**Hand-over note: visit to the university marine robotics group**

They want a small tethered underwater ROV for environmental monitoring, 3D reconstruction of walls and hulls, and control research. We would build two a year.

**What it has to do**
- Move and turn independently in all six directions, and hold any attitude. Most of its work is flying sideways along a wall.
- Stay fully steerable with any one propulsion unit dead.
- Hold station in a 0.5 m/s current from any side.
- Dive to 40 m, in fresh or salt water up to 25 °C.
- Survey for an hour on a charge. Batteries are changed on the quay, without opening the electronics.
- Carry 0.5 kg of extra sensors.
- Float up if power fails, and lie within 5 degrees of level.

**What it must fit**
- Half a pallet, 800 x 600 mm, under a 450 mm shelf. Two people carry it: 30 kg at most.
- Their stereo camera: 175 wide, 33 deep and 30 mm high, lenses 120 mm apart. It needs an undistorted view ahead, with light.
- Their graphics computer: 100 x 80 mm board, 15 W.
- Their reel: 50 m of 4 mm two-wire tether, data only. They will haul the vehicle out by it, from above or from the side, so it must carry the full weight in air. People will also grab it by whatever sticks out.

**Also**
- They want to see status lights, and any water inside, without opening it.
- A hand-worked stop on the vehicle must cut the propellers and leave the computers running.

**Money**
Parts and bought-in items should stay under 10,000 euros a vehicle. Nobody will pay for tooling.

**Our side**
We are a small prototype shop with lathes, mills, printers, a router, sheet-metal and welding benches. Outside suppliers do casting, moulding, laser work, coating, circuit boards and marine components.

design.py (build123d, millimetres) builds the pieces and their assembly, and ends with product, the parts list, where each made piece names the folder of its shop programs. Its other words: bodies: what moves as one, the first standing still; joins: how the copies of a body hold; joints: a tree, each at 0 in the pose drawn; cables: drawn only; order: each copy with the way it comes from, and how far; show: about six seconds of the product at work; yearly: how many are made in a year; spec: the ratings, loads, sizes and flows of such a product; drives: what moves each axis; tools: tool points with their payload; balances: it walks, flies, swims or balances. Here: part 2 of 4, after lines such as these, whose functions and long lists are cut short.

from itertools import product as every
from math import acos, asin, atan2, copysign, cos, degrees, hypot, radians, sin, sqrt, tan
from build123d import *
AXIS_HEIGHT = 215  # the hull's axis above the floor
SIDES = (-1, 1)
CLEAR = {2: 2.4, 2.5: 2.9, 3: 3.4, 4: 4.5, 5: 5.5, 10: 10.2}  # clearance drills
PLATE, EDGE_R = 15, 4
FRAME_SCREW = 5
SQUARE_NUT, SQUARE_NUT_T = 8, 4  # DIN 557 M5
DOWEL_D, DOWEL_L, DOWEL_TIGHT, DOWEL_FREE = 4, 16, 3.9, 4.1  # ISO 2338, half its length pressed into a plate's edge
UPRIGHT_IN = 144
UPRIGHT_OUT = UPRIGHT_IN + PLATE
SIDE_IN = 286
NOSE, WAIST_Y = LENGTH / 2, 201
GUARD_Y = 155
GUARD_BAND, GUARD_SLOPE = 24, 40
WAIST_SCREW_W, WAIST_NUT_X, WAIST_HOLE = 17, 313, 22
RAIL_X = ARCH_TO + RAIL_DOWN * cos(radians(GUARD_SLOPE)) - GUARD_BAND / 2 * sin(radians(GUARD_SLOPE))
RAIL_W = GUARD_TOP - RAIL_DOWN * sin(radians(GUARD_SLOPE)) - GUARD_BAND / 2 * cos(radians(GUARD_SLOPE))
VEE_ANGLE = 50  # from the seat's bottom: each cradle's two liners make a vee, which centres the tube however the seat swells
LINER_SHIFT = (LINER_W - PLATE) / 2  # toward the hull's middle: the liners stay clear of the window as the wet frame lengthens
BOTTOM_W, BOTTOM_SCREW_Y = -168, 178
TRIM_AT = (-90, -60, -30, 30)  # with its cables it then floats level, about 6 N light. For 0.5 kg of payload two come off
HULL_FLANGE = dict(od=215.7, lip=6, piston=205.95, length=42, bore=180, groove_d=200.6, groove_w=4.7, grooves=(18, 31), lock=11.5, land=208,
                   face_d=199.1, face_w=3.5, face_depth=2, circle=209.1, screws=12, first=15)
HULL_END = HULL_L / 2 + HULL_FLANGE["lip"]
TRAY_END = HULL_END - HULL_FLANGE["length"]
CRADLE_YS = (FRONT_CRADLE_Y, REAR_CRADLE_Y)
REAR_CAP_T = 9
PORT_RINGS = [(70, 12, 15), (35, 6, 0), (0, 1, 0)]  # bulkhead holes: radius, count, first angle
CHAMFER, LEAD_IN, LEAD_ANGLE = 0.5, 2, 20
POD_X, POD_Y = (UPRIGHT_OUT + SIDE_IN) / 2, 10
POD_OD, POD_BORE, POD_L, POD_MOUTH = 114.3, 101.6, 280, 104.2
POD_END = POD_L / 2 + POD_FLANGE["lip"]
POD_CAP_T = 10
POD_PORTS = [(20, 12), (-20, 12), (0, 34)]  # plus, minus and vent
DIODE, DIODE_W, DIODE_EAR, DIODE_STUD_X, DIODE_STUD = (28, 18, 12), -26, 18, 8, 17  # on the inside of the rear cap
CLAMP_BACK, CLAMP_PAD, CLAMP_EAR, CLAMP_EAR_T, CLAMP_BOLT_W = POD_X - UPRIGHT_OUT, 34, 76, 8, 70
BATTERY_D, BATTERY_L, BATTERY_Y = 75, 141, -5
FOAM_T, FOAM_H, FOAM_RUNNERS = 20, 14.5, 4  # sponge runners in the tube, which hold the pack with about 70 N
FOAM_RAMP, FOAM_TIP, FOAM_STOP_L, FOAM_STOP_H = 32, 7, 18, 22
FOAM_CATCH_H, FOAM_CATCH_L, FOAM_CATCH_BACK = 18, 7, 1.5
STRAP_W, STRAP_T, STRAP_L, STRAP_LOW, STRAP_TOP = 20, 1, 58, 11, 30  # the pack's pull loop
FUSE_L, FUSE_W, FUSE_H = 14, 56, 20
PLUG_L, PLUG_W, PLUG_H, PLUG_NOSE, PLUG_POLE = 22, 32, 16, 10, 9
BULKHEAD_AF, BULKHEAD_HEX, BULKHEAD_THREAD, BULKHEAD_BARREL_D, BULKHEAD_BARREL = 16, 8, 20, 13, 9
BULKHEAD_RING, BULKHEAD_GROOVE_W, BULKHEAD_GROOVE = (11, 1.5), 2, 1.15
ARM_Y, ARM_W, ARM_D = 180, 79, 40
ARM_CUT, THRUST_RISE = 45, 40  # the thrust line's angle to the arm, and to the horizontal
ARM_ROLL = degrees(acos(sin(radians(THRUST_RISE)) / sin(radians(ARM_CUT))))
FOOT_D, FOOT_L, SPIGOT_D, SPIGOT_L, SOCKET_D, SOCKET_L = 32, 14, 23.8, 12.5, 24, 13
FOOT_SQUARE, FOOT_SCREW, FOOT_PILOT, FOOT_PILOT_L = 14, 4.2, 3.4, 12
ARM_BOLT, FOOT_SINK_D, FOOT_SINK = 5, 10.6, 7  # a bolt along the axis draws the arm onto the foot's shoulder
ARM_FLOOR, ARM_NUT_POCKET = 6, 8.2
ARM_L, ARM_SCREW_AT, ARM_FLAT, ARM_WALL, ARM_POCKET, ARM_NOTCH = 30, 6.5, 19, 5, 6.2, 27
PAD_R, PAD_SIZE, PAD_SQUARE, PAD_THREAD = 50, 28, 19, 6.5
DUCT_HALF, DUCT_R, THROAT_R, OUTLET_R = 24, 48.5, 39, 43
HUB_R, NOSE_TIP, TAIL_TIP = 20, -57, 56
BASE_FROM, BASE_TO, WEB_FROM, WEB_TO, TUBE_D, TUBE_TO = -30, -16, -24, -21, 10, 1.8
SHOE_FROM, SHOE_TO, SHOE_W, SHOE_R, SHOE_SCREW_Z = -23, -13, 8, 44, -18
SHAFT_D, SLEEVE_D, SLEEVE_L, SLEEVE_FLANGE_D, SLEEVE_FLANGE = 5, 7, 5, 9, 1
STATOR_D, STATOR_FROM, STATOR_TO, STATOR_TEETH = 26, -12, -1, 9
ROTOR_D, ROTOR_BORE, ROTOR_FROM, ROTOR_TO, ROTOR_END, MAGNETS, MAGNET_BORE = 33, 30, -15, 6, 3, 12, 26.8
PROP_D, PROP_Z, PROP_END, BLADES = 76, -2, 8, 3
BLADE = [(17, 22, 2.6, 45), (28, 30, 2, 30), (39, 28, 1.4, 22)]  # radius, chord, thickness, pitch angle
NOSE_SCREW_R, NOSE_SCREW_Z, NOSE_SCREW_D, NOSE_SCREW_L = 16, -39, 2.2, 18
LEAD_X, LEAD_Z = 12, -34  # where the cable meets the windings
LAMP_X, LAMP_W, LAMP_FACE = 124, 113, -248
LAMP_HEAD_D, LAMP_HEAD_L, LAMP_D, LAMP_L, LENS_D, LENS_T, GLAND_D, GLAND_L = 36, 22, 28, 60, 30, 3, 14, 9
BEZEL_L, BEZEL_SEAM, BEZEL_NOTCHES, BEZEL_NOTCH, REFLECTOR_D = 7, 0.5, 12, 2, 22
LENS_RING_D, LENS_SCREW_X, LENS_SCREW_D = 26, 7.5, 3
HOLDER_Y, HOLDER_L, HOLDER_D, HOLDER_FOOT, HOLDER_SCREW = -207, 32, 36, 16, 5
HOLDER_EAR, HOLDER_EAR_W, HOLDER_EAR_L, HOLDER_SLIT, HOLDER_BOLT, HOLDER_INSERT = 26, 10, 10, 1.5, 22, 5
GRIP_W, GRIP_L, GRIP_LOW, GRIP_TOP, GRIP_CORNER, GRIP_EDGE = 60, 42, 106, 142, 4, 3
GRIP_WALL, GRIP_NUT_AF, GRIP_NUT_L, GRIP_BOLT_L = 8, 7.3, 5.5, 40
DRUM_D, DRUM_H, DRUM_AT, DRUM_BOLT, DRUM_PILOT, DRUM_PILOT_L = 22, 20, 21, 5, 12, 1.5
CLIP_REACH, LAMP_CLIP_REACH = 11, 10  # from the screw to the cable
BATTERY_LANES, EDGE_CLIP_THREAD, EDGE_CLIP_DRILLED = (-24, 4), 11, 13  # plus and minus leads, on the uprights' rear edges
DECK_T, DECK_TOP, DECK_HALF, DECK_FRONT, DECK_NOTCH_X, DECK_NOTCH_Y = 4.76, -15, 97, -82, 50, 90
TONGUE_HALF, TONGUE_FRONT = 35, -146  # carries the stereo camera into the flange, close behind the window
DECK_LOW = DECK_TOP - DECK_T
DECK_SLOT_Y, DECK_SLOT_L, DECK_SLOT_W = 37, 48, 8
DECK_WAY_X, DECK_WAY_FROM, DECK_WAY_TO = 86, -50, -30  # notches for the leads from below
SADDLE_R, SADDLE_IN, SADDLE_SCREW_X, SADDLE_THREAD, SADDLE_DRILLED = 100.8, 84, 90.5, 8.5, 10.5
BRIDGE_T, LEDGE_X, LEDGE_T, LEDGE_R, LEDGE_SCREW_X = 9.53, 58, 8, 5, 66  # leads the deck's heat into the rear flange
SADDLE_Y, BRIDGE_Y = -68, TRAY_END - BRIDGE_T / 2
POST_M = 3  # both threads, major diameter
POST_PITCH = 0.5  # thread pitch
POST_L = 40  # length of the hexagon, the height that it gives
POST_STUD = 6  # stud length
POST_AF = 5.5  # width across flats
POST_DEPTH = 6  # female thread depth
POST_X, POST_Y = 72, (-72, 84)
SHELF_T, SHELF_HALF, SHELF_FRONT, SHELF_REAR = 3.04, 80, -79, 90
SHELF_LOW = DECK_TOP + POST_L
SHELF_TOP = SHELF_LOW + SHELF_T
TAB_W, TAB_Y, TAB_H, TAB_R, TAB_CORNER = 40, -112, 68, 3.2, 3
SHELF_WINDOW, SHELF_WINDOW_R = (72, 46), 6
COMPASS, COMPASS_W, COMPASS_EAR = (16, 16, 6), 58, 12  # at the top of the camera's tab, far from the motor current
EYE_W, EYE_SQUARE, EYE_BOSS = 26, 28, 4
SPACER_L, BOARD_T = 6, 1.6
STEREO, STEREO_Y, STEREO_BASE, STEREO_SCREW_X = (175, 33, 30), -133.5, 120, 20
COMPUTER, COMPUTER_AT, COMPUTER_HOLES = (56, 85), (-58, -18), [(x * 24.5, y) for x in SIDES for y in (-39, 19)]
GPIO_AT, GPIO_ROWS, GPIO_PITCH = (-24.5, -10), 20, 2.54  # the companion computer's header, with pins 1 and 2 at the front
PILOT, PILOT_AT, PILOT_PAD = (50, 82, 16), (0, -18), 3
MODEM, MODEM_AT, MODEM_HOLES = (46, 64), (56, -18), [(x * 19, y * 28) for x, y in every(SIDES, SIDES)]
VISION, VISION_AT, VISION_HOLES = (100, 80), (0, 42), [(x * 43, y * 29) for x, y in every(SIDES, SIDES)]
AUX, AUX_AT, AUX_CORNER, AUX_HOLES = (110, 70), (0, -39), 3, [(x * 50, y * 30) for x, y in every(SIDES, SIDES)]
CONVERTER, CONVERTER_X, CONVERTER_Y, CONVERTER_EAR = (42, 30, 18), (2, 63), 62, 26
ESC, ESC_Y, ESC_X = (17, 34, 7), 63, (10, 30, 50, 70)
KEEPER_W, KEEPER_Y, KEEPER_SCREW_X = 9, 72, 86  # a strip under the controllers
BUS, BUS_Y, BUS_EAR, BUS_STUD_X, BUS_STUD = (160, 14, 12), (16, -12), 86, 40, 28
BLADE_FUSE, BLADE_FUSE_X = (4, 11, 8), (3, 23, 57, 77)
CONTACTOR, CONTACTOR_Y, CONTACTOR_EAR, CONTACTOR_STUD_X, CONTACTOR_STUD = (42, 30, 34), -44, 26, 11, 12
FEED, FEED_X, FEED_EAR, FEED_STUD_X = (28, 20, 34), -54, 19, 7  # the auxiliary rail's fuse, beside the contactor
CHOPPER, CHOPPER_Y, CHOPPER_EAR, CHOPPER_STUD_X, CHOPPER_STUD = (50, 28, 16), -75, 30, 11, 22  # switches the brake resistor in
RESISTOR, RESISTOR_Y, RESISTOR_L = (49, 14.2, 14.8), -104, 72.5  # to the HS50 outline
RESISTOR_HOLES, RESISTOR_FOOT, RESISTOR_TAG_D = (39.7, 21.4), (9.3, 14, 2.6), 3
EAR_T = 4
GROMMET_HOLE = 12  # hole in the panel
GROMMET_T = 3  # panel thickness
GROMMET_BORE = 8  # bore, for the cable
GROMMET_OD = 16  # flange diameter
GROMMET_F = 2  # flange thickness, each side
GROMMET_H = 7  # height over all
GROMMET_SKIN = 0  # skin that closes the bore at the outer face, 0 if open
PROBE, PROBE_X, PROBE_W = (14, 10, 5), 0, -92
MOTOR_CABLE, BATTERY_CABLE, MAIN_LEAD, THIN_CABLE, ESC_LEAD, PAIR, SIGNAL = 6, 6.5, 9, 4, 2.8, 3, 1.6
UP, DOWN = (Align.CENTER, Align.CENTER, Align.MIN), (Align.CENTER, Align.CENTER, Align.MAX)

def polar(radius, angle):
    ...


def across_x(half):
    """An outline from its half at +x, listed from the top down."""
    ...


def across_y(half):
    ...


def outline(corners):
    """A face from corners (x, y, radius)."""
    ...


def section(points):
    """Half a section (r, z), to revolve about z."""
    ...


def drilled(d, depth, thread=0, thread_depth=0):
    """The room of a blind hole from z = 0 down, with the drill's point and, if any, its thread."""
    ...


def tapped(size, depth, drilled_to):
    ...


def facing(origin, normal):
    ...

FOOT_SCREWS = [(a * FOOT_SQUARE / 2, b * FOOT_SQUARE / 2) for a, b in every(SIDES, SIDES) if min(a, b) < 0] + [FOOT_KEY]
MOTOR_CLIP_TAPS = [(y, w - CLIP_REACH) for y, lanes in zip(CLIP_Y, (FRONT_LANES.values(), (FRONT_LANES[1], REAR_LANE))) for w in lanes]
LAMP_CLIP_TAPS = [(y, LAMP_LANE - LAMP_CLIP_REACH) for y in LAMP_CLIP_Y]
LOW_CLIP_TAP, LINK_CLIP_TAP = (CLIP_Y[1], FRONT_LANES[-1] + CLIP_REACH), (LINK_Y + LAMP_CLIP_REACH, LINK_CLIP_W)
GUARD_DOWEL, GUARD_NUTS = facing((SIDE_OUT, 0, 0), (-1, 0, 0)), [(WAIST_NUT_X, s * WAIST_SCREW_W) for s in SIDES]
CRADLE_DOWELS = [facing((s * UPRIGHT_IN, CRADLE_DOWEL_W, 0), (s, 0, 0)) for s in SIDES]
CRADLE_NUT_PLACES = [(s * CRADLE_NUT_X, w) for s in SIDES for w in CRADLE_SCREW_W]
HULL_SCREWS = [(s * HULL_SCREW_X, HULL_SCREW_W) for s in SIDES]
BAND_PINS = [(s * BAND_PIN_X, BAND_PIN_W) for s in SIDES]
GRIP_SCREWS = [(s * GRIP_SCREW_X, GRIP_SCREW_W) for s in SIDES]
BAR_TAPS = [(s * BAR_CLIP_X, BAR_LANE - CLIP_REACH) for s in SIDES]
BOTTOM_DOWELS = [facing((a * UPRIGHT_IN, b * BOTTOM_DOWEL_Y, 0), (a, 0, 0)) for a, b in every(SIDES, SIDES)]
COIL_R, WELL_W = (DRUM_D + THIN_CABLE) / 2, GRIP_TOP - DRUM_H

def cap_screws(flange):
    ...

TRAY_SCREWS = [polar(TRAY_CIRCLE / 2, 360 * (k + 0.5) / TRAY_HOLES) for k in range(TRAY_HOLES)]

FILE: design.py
def make_battery_runner():
    """Its back lies along x, from the pack's rear end forward. A ramp leads the pack in over a catch, and a shoulder stops it."""
    tip = BATTERY_L + FOAM_RAMP
    with BuildPart() as runner:
        extrude(outline([(-FOAM_STOP_L, 0, 0), (tip, 0, 0), (tip, FOAM_TIP, 2), (BATTERY_L + FOAM_CATCH_L, FOAM_CATCH_H, 6),
                         (BATTERY_L + FOAM_CATCH_BACK, FOAM_CATCH_H, 2), (BATTERY_L - FOAM_CATCH_BACK, FOAM_H, 2), (0, FOAM_H, 2),
                         (0, FOAM_STOP_H, 2), (-FOAM_STOP_L, FOAM_STOP_H, 2)]), amount=FOAM_T)
    return runner.part


def o_ring(bore, cord):
    with BuildPart() as ring:
        Torus((bore + cord) / 2, cord / 2)
    return ring.part


def bulkhead(bore=0, top_d=BULKHEAD_BARREL_D, top=BULKHEAD_BARREL):
    """An M10 bulkhead with a seal groove under its hexagon, which bears at z = 0."""
    with BuildPart() as fitting:
        with BuildSketch():
            RegularPolygon(BULKHEAD_AF / 2, 6, major_radius=False)
        extrude(amount=BULKHEAD_HEX)
        Cylinder(top_d / 2, BULKHEAD_HEX + top, align=UP)
        chamfer(fitting.edges().sort_by(Axis.Z)[-1], 1)
        with BuildSketch(Plane.XZ):
            with Locations((sum(BULKHEAD_RING) / 2, 0)):
                Rectangle(BULKHEAD_GROOVE_W, 2 * BULKHEAD_GROOVE)
        revolve(axis=Axis.Z, mode=Mode.SUBTRACT)
        Cylinder(10 / 2, BULKHEAD_THREAD, align=DOWN)
        if bore:
            Hole(bore / 2)
    return fitting.part


def make_power_penetrator():
    return bulkhead(BATTERY_CABLE)


def make_signal_penetrator():
    return bulkhead(THIN_CABLE)


def make_relief_valve():
    return bulkhead(top_d=15, top=7)


def make_bulkhead_switch():
    return bulkhead(top_d=18, top=14)


def make_pressure_sensor():
    return bulkhead(top_d=12, top=3)


# ---------------------------------------------------------------- thruster arms

def foot_screws(hand):
    return [(x, hand * y) for x, y in FOOT_SCREWS]


def arm_foot(hand):
    """The spigot and shoulder that an arm is drawn onto. The screws in its cross hole set the arm's roll."""
    with BuildPart() as foot:
        Cylinder(FOOT_D / 2, FOOT_L, align=UP)
        Cylinder(SPIGOT_D / 2, FOOT_L + SPIGOT_L, align=UP)
        chamfer(foot.edges().sort_by(Axis.Z)[-1], 1)
        with Locations([facing((x, y, 0), (0, 0, -1)) for x, y in foot_screws(hand)]):
            add(drilled(FOOT_PILOT, FOOT_PILOT_L), mode=Mode.SUBTRACT)
        with Locations(facing((0, 0, FOOT_L + ARM_SCREW_AT), (*polar(1, hand * ARM_ROLL), 0))):
            Hole(FOOT_PILOT / 2)
        with Locations(facing((0, 0, 0), (0, 0, -1))):
            CounterBoreHole(CLEAR[ARM_BOLT] / 2, FOOT_SINK_D / 2, FOOT_SINK)
    return foot.part


def make_right_foot():
    return arm_foot(1)


def make_left_foot():
    return arm_foot(-1)


ARM_WAY = Vector(-cos(radians(ARM_CUT)), 0, sin(radians(ARM_CUT)))
ARM_MOUTH = Plane(ARM_WAY * ARM_L, x_dir=(0, 1, 0), z_dir=-ARM_WAY)
ARM_NUT_SEAT = ARM_MOUTH.offset(SOCKET_L + ARM_FLOOR)
PAD_SCREWS = [(a * PAD_SQUARE / 2, b * PAD_SQUARE / 2) for a, b in every(SIDES, SIDES)]


def make_thruster_arm():
    """A round arm, cut on the slant to seat the thruster's pad at z = 0."""
    with BuildPart() as arm:
        with BuildSketch(ARM_MOUTH):
            Circle(ARM_D / 2)
        extrude(amount=ARM_L + ARM_D)
        split(bisect_by=Plane.XY)
        with BuildSketch(ARM_MOUTH):
            Circle(SOCKET_D / 2)
            with Locations([(s * (ARM_FLAT + ARM_D / 2), 0) for s in SIDES]):
                Rectangle(ARM_D, ARM_D)
        extrude(amount=SOCKET_L, mode=Mode.SUBTRACT)
        with Locations(ARM_MOUTH):
            Cone(SOCKET_D / 2 + 1, SOCKET_D / 2, 1, align=UP, mode=Mode.SUBTRACT)
            Hole(CLEAR[ARM_BOLT] / 2)
        with Locations(ARM_NUT_SEAT):
            Box(ARM_NUT_POCKET, ARM_NUT_POCKET, ARM_L, align=UP, mode=Mode.SUBTRACT)
        with Locations(facing(ARM_WAY * (ARM_L - ARM_SCREW_AT), (0, 1, 0))):
            Hole(CLEAR[4] / 2)
        with Locations([(x, y, ARM_WALL) for x, y in PAD_SCREWS]):
            Hole(CLEAR[3] / 2)
        for x, y in PAD_SCREWS:  # pockets for the heads, opened out where they would leave a feather edge
            with Locations((x, y, ARM_WALL)):
                Box(ARM_POCKET, ARM_POCKET, ARM_D, align=UP, mode=Mode.SUBTRACT)
            with Locations((x - ARM_POCKET / 2, y - copysign(ARM_POCKET / 2, y), ARM_WALL if x > 0 else ARM_NOTCH)):
                Box(ARM_D, ARM_D, ARM_D, align=(Align.MIN, Align.MIN if y > 0 else Align.MAX, Align.MIN), mode=Mode.SUBTRACT)
    return arm.part


# ---------------------------------------------------------------- thruster, a bought unit

def foil(plane, chord, thick):
    with BuildSketch(plane) as face:
        Ellipse(chord / 2, thick / 2)
    return face.sketch


def ogive(base, tip):
    with BuildSketch(Plane.XZ) as face:
        with BuildLine():
            Polyline((0, tip), (0, base), (HUB_R, base))
            Bezier((HUB_R, base), (HUB_R, base + 0.45 * (tip - base)), (0.5 * HUB_R, base + 0.85 * (tip - base)), (0, tip))
        make_face()
    return face.sketch


def shoes():
    """The tips of the base's four arms, which sit in the duct."""
    with BuildPart() as tips:
        with Locations((0, 0, SHOE_FROM)):
            with PolarLocations(THROAT_R + 0.5, 4):
                Box(SHOE_R - THROAT_R - 0.5, SHOE_W, SHOE_TO - SHOE_FROM, align=(Align.MIN, Align.CENTER, Align.MIN))
    return tips.part


SHOE_SCREWS = [Rot(0, 0, 90 * k) * facing((DUCT_R - 0.5, 0, SHOE_SCREW_Z), (1, 0, 0)) for k in range(4)]
PAD_HOLES = [facing((PAD_R, y, z), (1, 0, 0)) for y, z in PAD_SCREWS]
NOSE_SCREWS = [facing((0, s * NOSE_SCREW_R, NOSE_SCREW_Z), (0, 0, -1)) for s in SIDES]


def make_duct_screw():
    with BuildPart() as screw:
        revolve(section([(0, 0), (0, -10), (1.1, -10), (1.1, -1.4), (2.3, -0.2), (2.3, 0)]), Axis.Z)
        Box(2.4, 0.6, 1.6, mode=Mode.SUBTRACT)
        Box(0.6, 2.4, 1.6, mode=Mode.SUBTRACT)
    return screw.part


def make_nose_screw():
    with BuildPart() as screw:
        Cylinder(NOSE_SCREW_D, 1.7, align=UP)
        chamfer(screw.edges().sort_by(Axis.Z)[-1], CHAMFER)
        with Locations((0, 0, 1.7)):
            Box(2.4, 0.6, 1.6, mode=Mode.SUBTRACT)
            Box(0.6, 2.4, 1.6, mode=Mode.SUBTRACT)
        Cylinder(NOSE_SCREW_D / 2, NOSE_SCREW_L, align=DOWN)
    return screw.part


def screw_seat():
    with BuildPart() as seat:
        revolve(section([(0, 3), (0, -10), (1.1, -10), (1.1, -1.4), (2.3, -0.2), (2.3, 3)]), Axis.Z)
    return seat.part


def make_thruster_duct():
    with BuildPart() as duct:
        with BuildSketch(Plane.XZ):
            with BuildLine():
                ThreePointArc((DUCT_R, -20), (DUCT_R - 1.2, -22.8), (DUCT_R - 4, -DUCT_HALF))
                Bezier((DUCT_R - 4, -DUCT_HALF), (THROAT_R + 1, -DUCT_HALF), (THROAT_R, -18), (THROAT_R, -12))
                Polyline((THROAT_R, -12), (THROAT_R, 10), (OUTLET_R - 2, DUCT_HALF), (OUTLET_R, DUCT_HALF), (DUCT_R - 2, -6), (DUCT_R, -12),
                         (DUCT_R, -20))
            make_face()
        revolve(axis=Axis.Z)
        with BuildSketch(Plane.YZ.offset(PAD_R)):
            RectangleRounded(PAD_SIZE, PAD_SIZE, 5)
        extrude(amount=THROAT_R + 1 - PAD_R)
        revolve(ogive(PROP_END + 1, TAIL_TIP), Axis.Z)
        for k in range(4):
            way = (*polar(1, 45 + 90 * k), 0)
            extrude(foil(Plane(Vector(way) * (HUB_R - 5) + (0, 0, 16), x_dir=(0, 0, 1), z_dir=way), 12, 4), amount=THROAT_R - HUB_R + 7)
        add(shoes(), mode=Mode.SUBTRACT)
        with Locations((0, 0, SHOE_TO)):
            with PolarLocations(SHOE_R, 4):
                Box(SHOE_R - THROAT_R + 1, SHOE_W, DUCT_HALF, align=(Align.MAX, Align.CENTER, Align.MAX), mode=Mode.SUBTRACT)
        with Locations(SHOE_SCREWS):
            add(screw_seat(), mode=Mode.SUBTRACT)
        with Locations(PAD_HOLES):
            Cylinder(3 / 2, PAD_THREAD, align=DOWN, mode=Mode.SUBTRACT)
    return duct.part


def make_thruster_base():
    hub, collar, post = HUB_R - 2.5, 6, TUBE_D / 2
    with BuildPart() as base:
        revolve(section([(HUB_R, BASE_FROM), (HUB_R, BASE_TO), (hub, BASE_TO), (hub, WEB_TO), (post + 1, WEB_TO), (post + 1, STATOR_FROM),
                         (post, STATOR_FROM),
                         (post, TUBE_TO), (SLEEVE_D / 2, TUBE_TO), (SLEEVE_D / 2, TUBE_TO - SLEEVE_L), (3, TUBE_TO - SLEEVE_L),
                         (3, WEB_FROM + SLEEVE_L),
                         (SLEEVE_D / 2, WEB_FROM + SLEEVE_L), (SLEEVE_D / 2, WEB_FROM), (collar, WEB_FROM), (collar, BASE_FROM),
                         (collar + 1.5, BASE_FROM), (collar + 1.5, WEB_FROM), (hub, WEB_FROM), (hub, BASE_FROM)]), Axis.Z)
        for k in range(4):
            way = Vector(*polar(1, 90 * k), 0)
            loft([foil(Plane(way * r + (0, 0, z), x_dir=(0, 0, 1), z_dir=way), chord, 5).face()
                  for r, z, chord in ((HUB_R - 1.5, (BASE_FROM + BASE_TO) / 2, 13), (THROAT_R + 1, SHOE_SCREW_Z, 9))])
        add(shoes())
        with Locations(SHOE_SCREWS):
            add(screw_seat(), mode=Mode.SUBTRACT)
        with Locations((LEAD_X - 1.5, 0, WEB_FROM)):
            Box(3, 8, 2 * (WEB_TO - WEB_FROM), mode=Mode.SUBTRACT)
        with Locations(NOSE_SCREWS):
            Hole(NOSE_SCREW_D / 2, NOSE_SCREW_L)
    return base.part


def make_nose_cone():
    with BuildPart() as cone:
        revolve(ogive(BASE_FROM, NOSE_TIP), Axis.Z)
        with Locations((0, 0, BASE_FROM)):
            Cylinder(LEAD_X + 2, 8, align=DOWN, mode=Mode.SUBTRACT)
            Box(HUB_R + 1, MOTOR_CABLE + 1, 8, align=(Align.MIN, Align.CENTER, Align.MAX), mode=Mode.SUBTRACT)
        with Locations(NOSE_SCREWS):
            Cylinder(2.5, HUB_R, align=UP, mode=Mode.SUBTRACT)
            Hole(NOSE_SCREW_D / 2, NOSE_SCREW_L)
    return cone.part


def make_stator():
    with BuildPart() as stator:
        with BuildSketch(Plane.XY.offset(STATOR_FROM)):
            Circle(STATOR_D / 2)
            Circle(STATOR_D / 2 - 1.2, mode=Mode.SUBTRACT)
            with PolarLocations(STATOR_D / 2, STATOR_TEETH, start_angle=180 / STATOR_TEETH):
                Rectangle(4, 1.6, mode=Mode.SUBTRACT)
            with PolarLocations(STATOR_D / 2 - 4, STATOR_TEETH):
                Rectangle(7, 2.2)
            Circle(TUBE_D / 2 + 1.5)
            Circle(TUBE_D / 2, mode=Mode.SUBTRACT)
        extrude(amount=STATOR_TO - STATOR_FROM)
        with Locations((0, 0, (STATOR_FROM + STATOR_TO) / 2)):  # windings
            with PolarLocations(9.2, STATOR_TEETH):
                Box(4.2, 4.6, STATOR_TO - STATOR_FROM + 4)
        with Locations((LEAD_X - 1.5, 0, STATOR_FROM - 1)):  # the three potted leads
            Box(3, 8, STATOR_FROM - 1 - LEAD_Z + 3, align=DOWN)
    return stator.part


def make_rotor():
    with BuildPart() as rotor:
        revolve(section([(0, ROTOR_TO), (0, BASE_FROM - 1), (SHAFT_D / 2, BASE_FROM - 1), (SHAFT_D / 2, ROTOR_TO - ROTOR_END),
                         (ROTOR_BORE / 2, ROTOR_TO - ROTOR_END),
                         (ROTOR_BORE / 2, ROTOR_FROM), (ROTOR_D / 2, ROTOR_FROM), (ROTOR_D / 2, ROTOR_TO)]), Axis.Z)
        with Locations((0, 0, (STATOR_FROM + STATOR_TO) / 2)):  # magnets
            with PolarLocations(MAGNET_BORE / 2, MAGNETS):
                Box(2, 5.5, STATOR_TO - STATOR_FROM + 2, align=(Align.MIN, Align.CENTER, Align.CENTER))
    return rotor.part


def make_sleeve_bearing():
    with BuildPart() as sleeve:
        Cylinder(SLEEVE_FLANGE_D / 2, SLEEVE_FLANGE, align=UP)
        Cylinder(SLEEVE_D / 2, SLEEVE_L, align=DOWN)
        Hole(SHAFT_D / 2 + 0.03)
    return sleeve.part


def make_shaft_collar():
    with BuildPart() as collar:
        Cylinder(SHAFT_D, SHAFT_D, align=DOWN)
        Hole(SHAFT_D / 2)
    return collar.part


def make_left_propeller():
    with BuildPart() as prop:
        for k in range(BLADES):
            way, round_ = Vector(*polar(1, 360 * k / BLADES), 0), Vector(*polar(1, 360 * k / BLADES + 90), 0)
            loft([foil(Plane(way * r + (0, 0, PROP_Z), x_dir=round_ * cos(radians(angle)) + (0, 0, sin(radians(-angle))), z_dir=way),
                       chord, thick).face() for r, chord, thick, angle in BLADE])
        with Locations((0, 0, ROTOR_FROM)):
            Cylinder(HUB_R, PROP_END - ROTOR_FROM, align=UP)
            Cylinder(PROP_D / 2, PROP_END - ROTOR_FROM, align=UP, mode=Mode.INTERSECT)
            Cylinder(ROTOR_D / 2, ROTOR_TO - ROTOR_FROM, align=UP, mode=Mode.SUBTRACT)
    return prop.part


def make_right_propeller():
    with BuildPart() as prop:
        add(make_left_propeller())
        mirror(about=Plane.XZ, mode=Mode.REPLACE)
    return prop.part


# ---------------------------------------------------------------- lamps

def make_lamp():
    with BuildPart() as lamp:
        revolve(section([(0, -LENS_T), (0, -LAMP_L), (LAMP_D / 2 - 1.5, -LAMP_L), (LAMP_D / 2, 1.5 - LAMP_L),
                         (LAMP_D / 2, -LAMP_HEAD_L - 2),
                         (LAMP_HEAD_D / 2, -LAMP_HEAD_L), (LAMP_HEAD_D / 2, -1), (LAMP_HEAD_D / 2 - 1, 0), (LENS_D / 2, 0),
                         (LENS_D / 2, -LENS_T)]), Axis.Z)
        with BuildSketch(Plane.XZ):
            with Locations((LAMP_HEAD_D / 2, -BEZEL_L)):
                Rectangle(2 * BEZEL_SEAM, BEZEL_SEAM)
        revolve(axis=Axis.Z, mode=Mode.SUBTRACT)
        with PolarLocations(LAMP_HEAD_D / 2, BEZEL_NOTCHES):
            Box(BEZEL_NOTCH, BEZEL_NOTCH, BEZEL_L, mode=Mode.SUBTRACT)
    return lamp.part


def make_lamp_lens():
    with BuildPart() as lens:
        Cylinder(LENS_D / 2, LENS_T - 1, align=UP)
        with Locations((0, 0, LENS_T - 1)):
            Cone(REFLECTOR_D / 2 - 1, REFLECTOR_D / 2, 1, align=DOWN, mode=Mode.SUBTRACT)
        with BuildSketch(Plane.XZ):
            with Locations((LENS_RING_D / 2, LENS_T - 1)):
                Rectangle(BEZEL_SEAM, 2 * BEZEL_SEAM)
        revolve(axis=Axis.Z, mode=Mode.SUBTRACT)
        Cone(5, 3.5, LENS_T, align=UP)
        with Locations([(s * LENS_SCREW_X, 0) for s in SIDES]):
            Cylinder(LENS_SCREW_D / 2, LENS_T - 1, align=UP)
    return lens.part


def make_lamp_gland():
    with BuildPart() as gland:
        with BuildSketch():
            RegularPolygon(GLAND_D / 2, 6, major_radius=False)
        extrude(amount=-GLAND_L / 2)
        Cylinder(GLAND_D / 2 - 1, GLAND_L, align=DOWN)
    return gland.part


HOLDER_BACK = UPRIGHT_IN - LAMP_X
HOLDER_BOLT_Z = (HOLDER_L - HOLDER_EAR_L) / 2
HOLDER_TAPS = [facing((HOLDER_BACK, 0, s * HOLDER_SCREW), (1, 0, 0)) for s in SIDES]


def make_lamp_holder():
    """A slit ring on a foot toward +x. Its ears stand toward -y at the lamp's head."""
    with BuildPart() as holder:
        with BuildSketch():
            Circle(HOLDER_D / 2)
            Rectangle(HOLDER_BACK, HOLDER_FOOT, align=(Align.MIN, Align.CENTER))
        extrude(amount=HOLDER_L / 2, both=True)
        with Locations((0, 0, HOLDER_BOLT_Z)):
            Box(HOLDER_EAR_W, HOLDER_EAR, HOLDER_EAR_L, align=(Align.CENTER, Align.MAX, Align.CENTER))
        Hole(LAMP_D / 2 + 0.05)
        Box(HOLDER_SLIT, HOLDER_EAR, HOLDER_L, align=(Align.CENTER, Align.MAX, Align.CENTER), mode=Mode.SUBTRACT)
        with Locations(facing((0, -HOLDER_BOLT, HOLDER_BOLT_Z), (1, 0, 0))):
            Hole(CLEAR[3] / 2)
        with Locations(HOLDER_TAPS):
            Cylinder(4 / 2, HOLDER_BACK, align=DOWN, mode=Mode.SUBTRACT)  # for an M3 heat-set insert
    return holder.part


# ---------------------------------------------------------------- electronics tray

def shifted(at, holes):
    return [(at[0] + x, at[1] + y) for x, y in holes]


SADDLE_SCREWS = [(s * SADDLE_SCREW_X, SADDLE_Y) for s in SIDES]
BRIDGE_SCREWS = [(s * x, BRIDGE_Y) for s in SIDES for x in (LEDGE_SCREW_X, SADDLE_SCREW_X)]
KEEPER_SCREWS = [(s * KEEPER_SCREW_X, KEEPER_Y) for s in SIDES]
STEREO_SCREWS = [(s * STEREO_SCREW_X, STEREO_Y) for s in SIDES]
POSTS = [(s * POST_X, y) for s in SIDES for y in POST_Y]
CONVERTER_SCREWS = [(x + s * CONVERTER_EAR, CONVERTER_Y) for x, s in every(CONVERTER_X, SIDES)]
BUS_SCREWS = [(s * BUS_EAR, y) for s in SIDES for y in BUS_Y]
CONTACTOR_SCREWS = [(s * CONTACTOR_EAR, CONTACTOR_Y) for s in SIDES]

FEED_SCREWS = [(FEED_X + s * FEED_EAR, CONTACTOR_Y) for s in SIDES]
CHOPPER_SCREWS = [(s * CHOPPER_EAR, CHOPPER_Y) for s in SIDES]
RESISTOR_FEET = [(s * RESISTOR_HOLES[0] / 2, s * RESISTOR_HOLES[1] / 2) for s in SIDES]
RESISTOR_SCREWS = [(x, RESISTOR_Y - y) for x, y in RESISTOR_FEET]
DECK_CLEAR = SADDLE_SCREWS + BRIDGE_SCREWS + STEREO_SCREWS
DECK_TAPS = {3: POSTS + CONVERTER_SCREWS + BUS_SCREWS + CONTACTOR_SCREWS + FEED_SCREWS + CHOPPER_SCREWS + RESISTOR_SCREWS + KEEPER_SCREWS
             + shifted(MODEM_AT, MODEM_HOLES),
             2.5: shifted(COMPUTER_AT, COMPUTER_HOLES)}
DECK_OUTLINE = across_x([(DECK_NOTCH_X, DECK_NOTCH_Y, 6), (DECK_NOTCH_X, TRAY_END - 1, 2), (DECK_HALF, TRAY_END - 1, 2),
                         (DECK_HALF, DECK_WAY_TO, 2), (DECK_WAY_X, DECK_WAY_TO, 3), (DECK_WAY_X, DECK_WAY_FROM, 3),
                         (DECK_HALF, DECK_WAY_FROM, 2), (DECK_HALF, DECK_FRONT, 4), (TONGUE_HALF, DECK_FRONT, 20),
                         (TONGUE_HALF, TONGUE_FRONT, 4)])


def make_deck():
    with BuildPart() as deck:
        with BuildSketch():
            add(outline(DECK_OUTLINE))
            with Locations((0, DECK_SLOT_Y)):
                SlotOverall(DECK_SLOT_L, DECK_SLOT_W, mode=Mode.SUBTRACT)
        extrude(amount=DECK_T)
        with Locations(DECK_CLEAR):
            Hole(CLEAR[3] / 2)
        for size, places in DECK_TAPS.items():
            with Locations(places):
                Hole(size / 2)
    return deck.part


BRIDGE_BOLTS = [(x, w) for x, w in TRAY_SCREWS if w < 0]
SADDLE_TAPS = [facing((s * SADDLE_SCREW_X, DECK_LOW, 0), (0, 1, 0)) for s in SIDES]
LEDGE_TAPS = [facing((s * LEDGE_SCREW_X, DECK_LOW, 0), (0, 1, 0)) for s in SIDES]


def make_saddle():
    with BuildPart() as saddle:
        with BuildSketch():
            Circle(SADDLE_R)
            Circle(SADDLE_IN, mode=Mode.SUBTRACT)
            split(bisect_by=Plane.XZ.offset(-DECK_LOW))
        extrude(amount=PLATE / 2, both=True)
        with Locations(SADDLE_TAPS):
            add(tapped(3, SADDLE_THREAD, SADDLE_DRILLED), mode=Mode.SUBTRACT)
    return saddle.part


def bridge_face():
    ledge_low = DECK_LOW - LEDGE_T
    with BuildSketch() as way:
        Circle(SADDLE_IN)
        split(bisect_by=Plane.XZ.offset(-ledge_low))
        fillet(way.vertices().group_by(Axis.Y)[-1], LEDGE_R)
        Rectangle(2 * LEDGE_X, -4 * ledge_low)
        fillet([v for v in way.vertices() if abs(abs(v.X) - LEDGE_X) + abs(v.Y - ledge_low) < 1e-3], LEDGE_T / 2)
    with BuildSketch() as face:
        Circle(SADDLE_R)
        split(bisect_by=Plane.XZ.offset(-DECK_LOW))
        add(way.sketch, mode=Mode.SUBTRACT)
    return face.sketch


def make_heat_bridge():
    """Carries the deck on two ledges and lies flat on the rear flange, with thermal paste in both joints."""
    with BuildPart() as bridge:
        extrude(bridge_face(), amount=BRIDGE_T / 2, both=True)
        with Locations(BRIDGE_BOLTS):
            Hole(CLEAR[3] / 2)
        with Locations(SADDLE_TAPS):
            add(tapped(3, SADDLE_THREAD, SADDLE_DRILLED), mode=Mode.SUBTRACT)
        with Locations(LEDGE_TAPS):
            Hole(3 / 2, LEDGE_T)
    return bridge.part


def make_controller_keeper():
    with BuildPart() as keeper:
        with BuildSketch():
            SlotCenterToCenter(2 * KEEPER_SCREW_X, KEEPER_W)
            with Locations([(x, 0) for x, _ in KEEPER_SCREWS]):
                Circle(CLEAR[3] / 2, mode=Mode.SUBTRACT)
        extrude(amount=SHELF_T)
    return keeper.part


SHELF_TAPS = {3: shifted(AUX_AT, AUX_HOLES), 2.5: shifted(VISION_AT, VISION_HOLES)}
TAB_ROOT = TAB_Y + SHELF_T + TAB_R  # where the tab's bend begins
SHELF_REAR_HALF = [(SHELF_HALF, SHELF_REAR, 4), (SHELF_HALF, SHELF_FRONT, 4), (TAB_W / 2, SHELF_FRONT, 4)]
EYE_SCREWS = [(a * EYE_SQUARE / 2, EYE_W + b * EYE_SQUARE / 2) for a, b in every(SIDES, SIDES)]
COMPASS_SCREWS = [(s * COMPASS_EAR, COMPASS_W) for s in SIDES]


def make_shelf():
    with BuildPart() as shelf:
        extrude(outline(across_x(SHELF_REAR_HALF + [(TAB_W / 2, TAB_ROOT, 0)])), amount=SHELF_T)
        with BuildSketch(Plane.YZ):
            with Locations((TAB_ROOT, SHELF_T + TAB_R)):
                Circle(SHELF_T + TAB_R)
                Circle(TAB_R, mode=Mode.SUBTRACT)
                Rectangle(TAB_H, TAB_H, align=Align.MAX, mode=Mode.INTERSECT)
            with Locations((TAB_Y, SHELF_T + TAB_R)):
                Rectangle(SHELF_T, TAB_H - SHELF_T - TAB_R, align=Align.MIN)
        extrude(amount=TAB_W / 2, both=True)
        fillet(shelf.edges().filter_by(Axis.Y).group_by(Axis.Z)[-1], TAB_CORNER)
        with BuildSketch():
            with Locations(AUX_AT, VISION_AT):
                RectangleRounded(*SHELF_WINDOW, SHELF_WINDOW_R)
        extrude(amount=SHELF_T, mode=Mode.SUBTRACT)
        with Locations(POSTS):
            Hole(CLEAR[3] / 2)
        for size, places in SHELF_TAPS.items():
            with Locations(places):
                Hole(size / 2)
        for size, places in ((2, EYE_SCREWS), (3, COMPASS_SCREWS)):
            with Locations([facing((x, TAB_Y, z), (0, -1, 0)) for x, z in places]):
                Hole(size / 2, 2 * SHELF_T)
        with Locations(facing((0, TAB_Y, EYE_W), (0, -1, 0))):
            Hole(GROMMET_HOLE / 2, 2 * SHELF_T)
    return shelf.part


def bare_board(size, holes, d=3.2):
    with BuildPart() as board:
        with BuildSketch():
            RectangleRounded(*size, AUX_CORNER)
            with Locations(holes):
                Circle(d / 2, mode=Mode.SUBTRACT)
        extrude(amount=BOARD_T)
    return board.part


def make_auxiliary_board():
    return bare_board(AUX, AUX_HOLES)


def loaded_board(size, holes, d, parts):
    """A bought board with its chips and sockets, each (x, y, length, width, height)."""
    with BuildPart() as board:
        add(bare_board(size, holes, d))
        for x, y, length, width, height in parts:
            with Locations((x, y, BOARD_T)):
                Box(length, width, height, align=UP)
    return board.part


def make_companion_computer():
    return loaded_board(COMPUTER, COMPUTER_HOLES, 2.7,
                        [(18, 32.5, 16, 20, 13.5), (0, 34, 14, 17, 16), (-18, 34, 14, 17, 16), (*GPIO_AT, 5, 50, 8.5),
                         (-3, -13, 15, 15, 2.4), (-3, 4, 14, 10, 1), (24, -31, 8, 9, 3.2)])


def make_tether_modem():
    return loaded_board(MODEM, MODEM_HOLES, 3.2, [(5, -22, 16, 20, 13.5), (-3, 6, 26, 30, 9), (-9.5, 28, 7, 8, 10), (18, 0, 8, 10, 10)])


def make_vision_computer():
    fins = [(x, -6, 1.5, 40, 22) for x in (-28, -25, -22, 22, 25, 28)]
    with BuildPart() as computer:
        add(loaded_board(VISION, VISION_HOLES, 2.75,
                         [(0, -6, 70, 45, 8), (0, -6, 38, 38, 26), (-26, 31, 16, 18, 13.5), (-6, 31.5, 14, 17, 16),
                          (12, 31.5, 14, 17, 16), (30, 33, 9, 14, 11), (46, 0, 5, 40, 8.5), (-41, 37, 8, 6, 3), *fins]))
        with BuildSketch(Plane((0, -6, BOARD_T + 26))):  # fan
            Circle(17)
            Circle(7, mode=Mode.SUBTRACT)
            with PolarLocations(12, 7):
                Rectangle(12, 1, rotation=25, mode=Mode.SUBTRACT)
        extrude(amount=-6, mode=Mode.SUBTRACT)
    return computer.part


def make_autopilot():
    with BuildPart() as pilot:
        with BuildSketch():
            RectangleRounded(*PILOT[:2], 6)
        extrude(amount=PILOT[2])
        chamfer(pilot.edges().group_by(Axis.Z)[-1], 1.5)
        with BuildSketch(Plane.XY.offset(PILOT[2])):  # sockets
            with GridLocations(24, 10, 2, 6):
                Rectangle(11, 4)
        extrude(amount=-3, mode=Mode.SUBTRACT)
    return pilot.part


def make_damping_pad():
    with BuildPart() as pad:
        Box(PILOT[0] - 6, PILOT[1] - 6, PILOT_PAD, align=UP)
    return pad.part


def make_stereo_camera():
    length, depth, height = STEREO
    with BuildPart() as camera:
        with BuildSketch(Plane.XZ):
            with Locations((0, height / 2)):
                RectangleRounded(length, height, 12)
        extrude(amount=depth / 2, both=True)
        with Locations([facing((s * STEREO_BASE / 2, -depth / 2, height / 2), (0, -1, 0)) for s in SIDES]):
            Cone(6, 11, 3, align=DOWN, mode=Mode.SUBTRACT)
        with Locations([(x, 0, 0) for x, _ in STEREO_SCREWS]):
            Cylinder(3 / 2, 7, align=UP, mode=Mode.SUBTRACT)
    return camera.part


def make_low_light_camera():
    corners = [(x, z - EYE_W) for x, z in EYE_SCREWS]
    with BuildPart() as camera:
        with Locations((0, 0, EYE_BOSS)):
            Box(34, 34, BOARD_T, align=UP)
            Box(16, 16, 9, align=UP)
            Cylinder(7, 24, align=UP)
        with Locations(corners):
            Cylinder(2.2, EYE_BOSS, align=UP)
            Hole(CLEAR[2] / 2)
        with Locations((0, 0, EYE_BOSS + 24)):
            Cone(3, 6, 1.5, align=DOWN, mode=Mode.SUBTRACT)
    return camera.part


def eared_case(size, ear, ear_w, studs=()):
    """A potted unit with a screw ear at each end, and its terminals (x, diameter, height)."""
    with BuildPart() as case:
        with BuildSketch():
            SlotCenterToCenter(2 * ear, ear_w)
        extrude(amount=EAR_T)
        with BuildSketch():
            RectangleRounded(*size[:2], 2)
        extrude(amount=size[2])
        with Locations([(s * ear, 0) for s in SIDES]):
            Hole(CLEAR[3] / 2)
        for x, d, height in studs:
            with Locations([(s * x, 0) for s in SIDES]):
                Cylinder(d / 2, height, align=UP)
    return case.part


def make_converter():
    return eared_case(CONVERTER, CONVERTER_EAR, 8)


def make_bus_block():
    return eared_case(BUS, BUS_EAR, 8, [(BUS_STUD_X, 8, BUS_STUD)] + [(x, 7, BUS[2] + 5) for x in ESC_X])


def make_fuse_block():
    with BuildPart() as block:
        add(make_bus_block())
        with Locations([(s * x, 0, BUS[2]) for s, x in every(SIDES, BLADE_FUSE_X)]):
            Box(*BLADE_FUSE, align=UP)
    return block.part


def make_feed_fuse():
    return eared_case(FEED, FEED_EAR, 8, [(FEED_STUD_X, 8, FEED[2] + CONTACTOR_STUD)])


def make_ideal_diode():
    return eared_case(DIODE, DIODE_EAR, 8, [(DIODE_STUD_X, 8, DIODE_STUD)])


def make_compass():
    return eared_case(COMPASS, COMPASS_EAR, 7)


def make_contactor():
    return eared_case(CONTACTOR, CONTACTOR_EAR, 8, [(CONTACTOR_STUD_X, 14, CONTACTOR[2] + CONTACTOR_STUD)])


def make_brake_chopper():
    return eared_case(CHOPPER, CHOPPER_EAR, 8, [(CHOPPER_STUD_X, 7, CHOPPER_STUD)])


def make_brake_resistor():
    with BuildPart() as resistor:
        Box(*RESISTOR, align=UP)
        fillet(resistor.edges().filter_by(Axis.X).group_by(Axis.Z)[-1], 4)
        with Locations([(x, copysign(RESISTOR_FOOT[1] / 2, y)) for x, y in RESISTOR_FEET]):
            Box(*RESISTOR_FOOT, align=UP)
        with Locations(RESISTOR_FEET):
            Hole(3.2 / 2)
        with Locations((0, 0, RESISTOR[2] / 2)):
            Cylinder(RESISTOR_TAG_D / 2, RESISTOR_L, rotation=(0, 90, 0))
    return resistor.part


def make_speed_controller():
    with BuildPart() as esc:
        Box(*ESC, align=UP)
        fillet(esc.edges().filter_by(Axis.Y).group_by(Axis.Z)[-1], 2)
    return esc.part


def make_leak_probe():
    with BuildPart() as probe:
        Box(*PROBE, align=UP)
    return probe.part


def plug_face(inset):
    """Round at one end and square at the other, so that the poles can't be swapped."""
    half_w, half_h = PLUG_W / 2 - inset, PLUG_H / 2 - inset
    return outline(across_y([(-half_w, half_h, 1), (half_w, half_h, half_h - 1)]))


def make_battery():
    with BuildPart() as battery:
        Cylinder(BATTERY_D / 2, BATTERY_L)
        fillet(battery.edges().filter_by(GeomType.CIRCLE), 5)
        with Locations((0, 0, BATTERY_L / 2)):  # fuse and socket
            Box(FUSE_W, FUSE_H, FUSE_L, align=UP)
        with BuildSketch(Plane.XY.offset(BATTERY_L / 2 + FUSE_L)):
            add(plug_face(2))
        extrude(amount=-PLUG_NOSE, mode=Mode.SUBTRACT)
    return battery.part


def make_pull_strap():
    """A loop of webbing that comes out from under the pack's wrap."""
    with BuildPart() as strap:
        with BuildSketch(Plane.YZ):
            with Locations(((STRAP_LOW + STRAP_TOP) / 2, 0)):
                SlotOverall(2 * STRAP_L, STRAP_TOP - STRAP_LOW, rotation=90)
                SlotOverall(2 * (STRAP_L - STRAP_T), STRAP_TOP - STRAP_LOW - 2 * STRAP_T, rotation=90, mode=Mode.SUBTRACT)
        extrude(amount=STRAP_W / 2, both=True)
        split(bisect_by=Plane.XY)
    return strap.part


def make_battery_plug():
    with BuildPart() as plug:
        extrude(plug_face(0), amount=PLUG_L)
        extrude(plug_face(1.98), amount=-PLUG_NOSE)
    return plug.part


# ---------------------------------------------------------------- standard parts

def screw(d, length, head_d, head_h, domed, key, point=0):
    """Bears at z = 0, with its shank toward -z."""
    tip = point or 0.12 * d
    with BuildPart() as bolt:
        with BuildSketch(Plane.XZ):
            with BuildLine():
                Polyline((0, head_h), (0, -length), (0.1 * d if point else d / 2 - tip, -length), (d / 2, tip - length), (d / 2, 0),
                         (head_d / 2, 0))
                if domed:
                    Line((head_d / 2, 0), (head_d / 2, 0.15 * head_h))
                    RadiusArc((head_d / 2, 0.15 * head_h), (0.7 * key, head_h), -0.6 * head_d)
                    Line((0.7 * key, head_h), (0, head_h))
                else:
                    Polyline((head_d / 2, 0), (head_d / 2, 0.9 * head_h), (head_d / 2 - 0.1 * head_h, head_h), (0, head_h))
            make_face()
        revolve(axis=Axis.Z)
        with BuildSketch(Plane.XY.offset(head_h)):
            RegularPolygon(key / 2, 6, major_radius=False)
        extrude(amount=-0.55 * head_h, mode=Mode.SUBTRACT)
    return bolt.part


def button_screw(d, length):  # ISO 7380
    return screw(d, length, 1.9 * d, 0.55 * d, True, {2.5: 1.5, 3: 2, 4: 2.5, 5: 3}[d])


def socket_screw(d, length):  # ISO 4762
    return screw(d, length, {2: 3.8, 3: 5.5, 4: 7, 5: 8.5}[d], d, False, {2: 1.5, 3: 2.5, 4: 3, 5: 4}[d])


def tapping_screw(d, length):
    return screw(d, length, 1.9 * d, 0.83 * d, True, 3, 0.8 * d)


def nut(d, flats, height, collar=0):
    with BuildPart() as hexagon:
        with BuildSketch():
            RegularPolygon(flats / 2, 6, major_radius=False)
        extrude(amount=height)
        if collar:
            Cylinder(0.47 * flats, collar, align=UP)
        Hole(d / 2)
    return hexagon.part


def bush(d, bore, length, align=UP):
    with BuildPart() as sleeve:
        Cylinder(d / 2, length, align=align)
        Hole(bore / 2)
    return sleeve.part


def make_dowel():
    with BuildPart() as pin:
        Cylinder(DOWEL_D / 2, DOWEL_L, align=UP)
        chamfer(pin.edges().filter_by(GeomType.CIRCLE), 0.1 * DOWEL_D)
    return pin.part


def make_square_nut():
    with BuildPart() as square:
        Box(SQUARE_NUT, SQUARE_NUT, SQUARE_NUT_T, align=UP)
        Hole(FRAME_SCREW / 2)
    return square.part


def make_post_standoff():
    up, down = (Align.CENTER, Align.CENTER, Align.MIN), (Align.CENTER, Align.CENTER, Align.MAX)
    with BuildPart() as standoff:
        Cylinder(0.59 * POST_AF, POST_L, align=up)
        chamfer(standoff.edges().filter_by(GeomType.CIRCLE), 0.08 * POST_AF)  # turned ends, which cut the hexagon's corners
        with BuildSketch():
            RegularPolygon(POST_AF / 2, 6, major_radius=False, rotation=30)
        extrude(amount=POST_L, mode=Mode.INTERSECT)
        with Locations((0, 0, POST_L)):
            Cylinder(POST_M / 2, POST_DEPTH, align=down, mode=Mode.SUBTRACT)  # female thread, at its major diameter
        Cylinder(POST_M / 2 - 0.65 * POST_PITCH, 1.5 * POST_PITCH, align=down)  # undercut
        with Locations((0, 0, -1.5 * POST_PITCH)):
            Cylinder(POST_M / 2, POST_STUD - 1.5 * POST_PITCH, align=down)  # stud
        chamfer(standoff.edges().group_by(Axis.Z)[0], 0.6 * POST_PITCH)
    return standoff.part


def make_grommet_grommet():
    with BuildPart() as grommet:
        with Locations((0, 0, GROMMET_F / 2), (0, 0, -GROMMET_T - GROMMET_F / 2)):
            Cylinder(GROMMET_OD / 2, GROMMET_F)
        fillet(grommet.edges(), 0.4 * GROMMET_F)
        with Locations((0, 0, -GROMMET_T / 2)):
            Cylinder(GROMMET_HOLE / 2, GROMMET_T)  # the groove that the panel sits in
        with Locations((0, 0, GROMMET_F - GROMMET_SKIN)):
            Cylinder(GROMMET_BORE / 2, GROMMET_H - GROMMET_SKIN, align=(Align.CENTER, Align.CENTER, Align.MAX), mode=Mode.SUBTRACT)
        rims = grommet.edges().filter_by(GeomType.CIRCLE).filter_by(lambda e: abs(e.radius - GROMMET_BORE / 2) < 0.01).sort_by(Axis.Z)
        fillet(rims[:1] if GROMMET_SKIN else rims, 0.2 * GROMMET_F)
    return grommet.part


# ---------------------------------------------------------------- places

X, Y, Z = Vector(1, 0, 0), Vector(0, 1, 0), Vector(0, 0, 1)
LIFT = Z * AXIS_HEIGHT
PAIRS, CORNERS = list(every(SIDES, SIDES)), list(every(SIDES, SIDES, SIDES))
TURNED = Rot(180, 0, 0)


def spot(origin, z_dir=Z, x_dir=None):
    """A place given from the vehicle's centre."""
    return Location(Plane(Vector(origin) + LIFT, x_dir=x_dir, z_dir=z_dir))


def on(places, *local):
    return [place * inner for place in places for inner in local]


def pattern(points, z=0, turn=Location()):
    return [Pos(x, y, z) * turn for x, y in points]


def placed(piece, places):
    return [place * piece for place in places]


def through_upright(points, inward):
    """Screws through both uprights, at (y, w), with their heads outside or inside."""
    return [spot((s * (UPRIGHT_OUT if inward else UPRIGHT_IN), y, w), X * (s if inward else -s)) for s in SIDES for y, w in points]


def upright_clips(side, eyes, toward):
    """The eyes of clips on an upright's inner face, each with its cable toward that way."""
    return [spot((side * UPRIGHT_IN, y, w), X * -side, -toward) for y, w in eyes]


def thruster_axes(sx, sy, sw):
    """The middle of a thruster's pad, the way its water leaves, and the way its pad faces."""
    across = Vector(0, sy * sin(radians(ARM_ROLL)), -sw * cos(radians(ARM_ROLL)))
    along, slant = polar(1, ARM_CUT)
    return Vector(sx * (UPRIGHT_OUT + FOOT_L + ARM_L), sy * ARM_Y,
                  sw * ARM_W), X * sx * along + across * slant, across * along - X * sx * slant


def of_hand(places, hand):
    return [place for place, (sx, sy, sw) in zip(places, CORNERS) if sx * sy * sw == hand]


def hull_port(ring, angle, side=1):
    x, w = polar(PORT_RINGS[ring][0], angle)
    return side * x, w


UPRIGHTS = [spot((s * (UPRIGHT_IN + PLATE / 2), 0, 0), X, Y) for s in SIDES]
GUARDS = [spot((0, sy * GUARD_Y, 0), Y * -sx, X * sx) for sx, sy in PAIRS]
RAIL_WAYS = [Vector(sx * sin(radians(GUARD_SLOPE)), 0, sw * cos(radians(GUARD_SLOPE))) for sx, sw in PAIRS]
RAILS = [spot((sx * RAIL_X, 0, sw * RAIL_W), way, Y) for (sx, sw), way in zip(PAIRS, RAIL_WAYS)]
SIDE_PLATES = [spot((s * (SIDE_IN + PLATE / 2), 0, 0), X * s, Y * s) for s in SIDES]
CRADLES = [spot((0, y, 0), Y * s, X * -s) for s, y in zip(SIDES, CRADLE_YS)]
FACE_PLATE = CRADLES[0] * Pos(0, 0, PLATE / 2)
CRADLE_LINERS = on(CRADLES, *[Pos(0, 0, LINER_SHIFT) * Rot(0, 0, s * VEE_ANGLE - 90) for s in SIDES])
BAND_SEATS = on(CRADLES[:1], *pattern(BAND_PINS, -PLATE / 2, TURNED))
BOTTOM = spot((0, 0, BOTTOM_W))
TRIM_WEIGHTS = on([BOTTOM], *pattern([(0, y) for y in TRIM_AT], PLATE / 2))
DOWELS = on(CRADLES, *CRADLE_DOWELS) + on([BOTTOM], *BOTTOM_DOWELS) + on(GUARDS, GUARD_DOWEL)
WAIST_SCREWS = [spot((sx * SIDE_IN, sy * GUARD_Y, sw * WAIST_SCREW_W), X * -sx) for sx, sy, sw in CORNERS]
WAIST_NUTS, CRADLE_NUTS = (on(plates, *[Location(Plane((x - SQUARE_NUT_T / 2, w, 0), x_dir=Z, z_dir=X)) for x, w in nuts])
                           for plates, nuts in ((GUARDS, GUARD_NUTS), (CRADLES, CRADLE_NUT_PLACES)))
CAP_FACE = HULL_END + REAR_CAP_T
THIMBLE = spot((0, CAP_FACE, WELL_W), Z, X)
THIMBLE_BOLTS = [spot((x, HULL_END - PLATE, w), Y * -1) for x, w in GRIP_SCREWS]
THIMBLE_NUTS = [spot((x, CAP_FACE + GRIP_WALL, w), Y, X) for x, w in GRIP_SCREWS]
DRUM, UNDER_DRUM = THIMBLE * Pos(0, DRUM_AT, DRUM_H), THIMBLE * Pos(0, DRUM_AT, GRIP_LOW - WELL_W) * TURNED
MOTOR_CLIPS = [clip for s in SIDES for clip in upright_clips(s, MOTOR_CLIP_TAPS, Z) + upright_clips(s, [LOW_CLIP_TAP], -Z)]
LAMP_CLIPS = [clip for s in SIDES for clip in upright_clips(s, LAMP_CLIP_TAPS, Z) + upright_clips(s, [LINK_CLIP_TAP], -Y)]
BAR_CLIPS = [spot((x, y + PLATE / 2, w), Y, -Z) for y in CRADLE_YS for x, w in BAR_TAPS]
BATTERY_CLIPS = [spot((s * (UPRIGHT_IN + PLATE / 2), WAIST_Y, w + CLIP_REACH), Y, Z) for s in SIDES for w in BATTERY_LANES]

CLAMPS = [spot((sx * POD_X, 0, 0), Y * -sx * half, X * sx * half) for sx, half in PAIRS]
CLAMP_BOLTS = [spot((sx * (POD_X + CLAMP_EAR_T), 0, sw * CLAMP_BOLT_W), X * sx) for sx, sw in PAIRS]
HULL, PODS = spot((0, 0, 0), Y, X), [spot((s * POD_X, POD_Y, 0), Y * s, X * s) for s in SIDES]
PACKS = [spot((s * POD_X, BATTERY_Y, 0), Y * -1, X) for s in SIDES]
RUNNERS = on(PACKS, *[Rot(0, 0, 360 * (k + 0.5) / FOAM_RUNNERS) * Location(Plane((POD_BORE / 2, FOAM_T / 2, -BATTERY_L / 2), Z, -Y))
                      for k in range(FOAM_RUNNERS)])
POD_ENDS = [spot((sx * POD_X, POD_Y + sy * POD_END, 0), Y * sy, X * -sy) for sx, sy in PAIRS]
POD_FRONTS, POD_REARS = POD_ENDS[0::2], POD_ENDS[1::2]
HULL_ENDS = [spot((0, -HULL_END, 0), -Y, X) * Rot(0, 0, -HULL_FLANGE["first"]), spot((0, HULL_END, 0), Y, -X)]
WINDOW_SLEEVES = on(HULL_ENDS[:1], *pattern(cap_screws(HULL_FLANGE)))
HULL_SEATS = on(HULL_ENDS[1:], *pattern(HULL_SCREWS, REAR_CAP_T))

MOTOR_PORTS = {(-1, 1): (0, 15), (1, 1): (0, -15), (-1, -1): (0, -45), (1, -1): (0, -75)}  # by (end, level)
PLUS_PORT, MINUS_PORT, LAMP_PORT, TOP_PORT, INNER_PORT, CENTRE_PORT = (1, -60), (1, 0), (0, 45), (0, 75), (1, 60), (2, 0)


def bulkheads(ports, sides=SIDES):
    return [spot((x, CAP_FACE, w), Y, X) for x, w in [hull_port(*port, s) for s in sides for port in ports]]


POWER_PENETRATORS = bulkheads([*MOTOR_PORTS.values(), PLUS_PORT, MINUS_PORT])
SIGNAL_PENETRATORS = bulkheads([LAMP_PORT]) + bulkheads([TOP_PORT], [1])
HULL_VENT, STOP_SWITCH, PRESSURE_SENSOR = bulkheads([TOP_PORT], [-1]), bulkheads([INNER_PORT], [1]), bulkheads([INNER_PORT], [-1])
POWER_SWITCH = bulkheads([CENTRE_PORT], [1])
HULL_BULKHEADS = POWER_PENETRATORS + SIGNAL_PENETRATORS + HULL_VENT + STOP_SWITCH + POWER_SWITCH + PRESSURE_SENSOR
POD_BULKHEADS = on(POD_REARS, *pattern(POD_PORTS, POD_CAP_T))
BULKHEAD_NUTS = on(HULL_BULKHEADS, Pos(0, 0, -REAR_CAP_T) * TURNED) + on(POD_BULKHEADS, Pos(0, 0, -POD_CAP_T) * TURNED)
POD_PENETRATORS, POD_VENTS = on(POD_REARS, *pattern(POD_PORTS[:2], POD_CAP_T)), POD_BULKHEADS[2::3]

AXES = [thruster_axes(*corner) for corner in CORNERS]
THRUSTERS = [spot(pad - normal * PAD_R, flow, normal) for pad, flow, normal in AXES]
ARMS = [spot(pad, normal, flow) for pad, flow, normal in AXES]
FEET = [spot((sx * UPRIGHT_OUT, sy * ARM_Y, sw * ARM_W), X * sx, Y * sy) for sx, sy, sw in CORNERS]
FOOT_SEATS = [foot * seat for foot, (sx, sy, sw) in zip(FEET, CORNERS) for seat in pattern(foot_screws(sx * sy * sw), -PLATE, TURNED)]
ARM_SEATS = on(FEET, Pos(0, 0, FOOT_SINK) * TURNED)
SCREW_WAYS = [Vector(0, sy * cos(radians(ARM_ROLL)), sw * sin(radians(ARM_ROLL))) for _, sy, sw in CORNERS]
ARM_SCREWS = [spot(Vector(sx * (UPRIGHT_OUT + FOOT_L + ARM_SCREW_AT), sy * ARM_Y, sw * ARM_W) + way * s * ARM_FLAT, way * s, X)
              for (sx, sy, sw), way in zip(CORNERS, SCREW_WAYS) for s in SIDES]

LAMPS = [spot((sx * LAMP_X, LAMP_FACE, sw * LAMP_W), Y * -1, X * sx) for sx, sw in PAIRS]
HOLDERS = on(LAMPS, Pos(0, 0, LAMP_FACE - HOLDER_Y))
HOLDER_BOLTS = on(HOLDERS, Location(Plane((-HOLDER_EAR_W / 2, -HOLDER_BOLT, HOLDER_BOLT_Z), x_dir=Z, z_dir=X * -1)))

UNDER_DECK, ON_DECK = spot((0, 0, DECK_LOW)), spot((0, 0, DECK_TOP))
SHELF, ON_SHELF = spot((0, 0, SHELF_LOW)), spot((0, 0, SHELF_TOP))
SADDLE, BRIDGE = (spot((0, y, 0), Y * -1, X) for y in (SADDLE_Y, BRIDGE_Y))
EYE = spot((0, TAB_Y, SHELF_LOW + EYE_W), Y * -1, X)
COMPASS_SEAT = spot((0, TAB_Y + SHELF_T, SHELF_LOW + COMPASS_W), Y, X)
KEEPER_SEATS = on([UNDER_DECK], *pattern(KEEPER_SCREWS, 0, TURNED))
BOARD_SEATS = on([ON_DECK], *pattern(shifted(MODEM_AT, MODEM_HOLES))) + on([ON_SHELF], *pattern(SHELF_TAPS[3]))
COMPUTER_SEATS = on([ON_DECK], *pattern(DECK_TAPS[2.5])) + on([ON_SHELF], *pattern(SHELF_TAPS[2.5]))
ESC_PLACES = {(-1, 1): ESC_X[1], (1, 1): ESC_X[3], (-1, -1): ESC_X[2], (1, -1): ESC_X[0]}  # by (end, level)
ESCS = on([UNDER_DECK], *pattern([(sx * ESC_PLACES[sy, sw], ESC_Y) for sx, sy, sw in CORNERS], 0, TURNED))
EAR_SCREWS = (on([ON_DECK], *pattern(CONVERTER_SCREWS, EAR_T))
              + on([UNDER_DECK], *pattern(BUS_SCREWS + CONTACTOR_SCREWS + FEED_SCREWS + CHOPPER_SCREWS, -EAR_T, TURNED))
              + on([UNDER_DECK], *pattern(RESISTOR_SCREWS, -RESISTOR_FOOT[2], TURNED)))


def radial_rings(ends, flange):
    return on(ends, *[Pos(0, 0, -z) for z in flange["grooves"]])
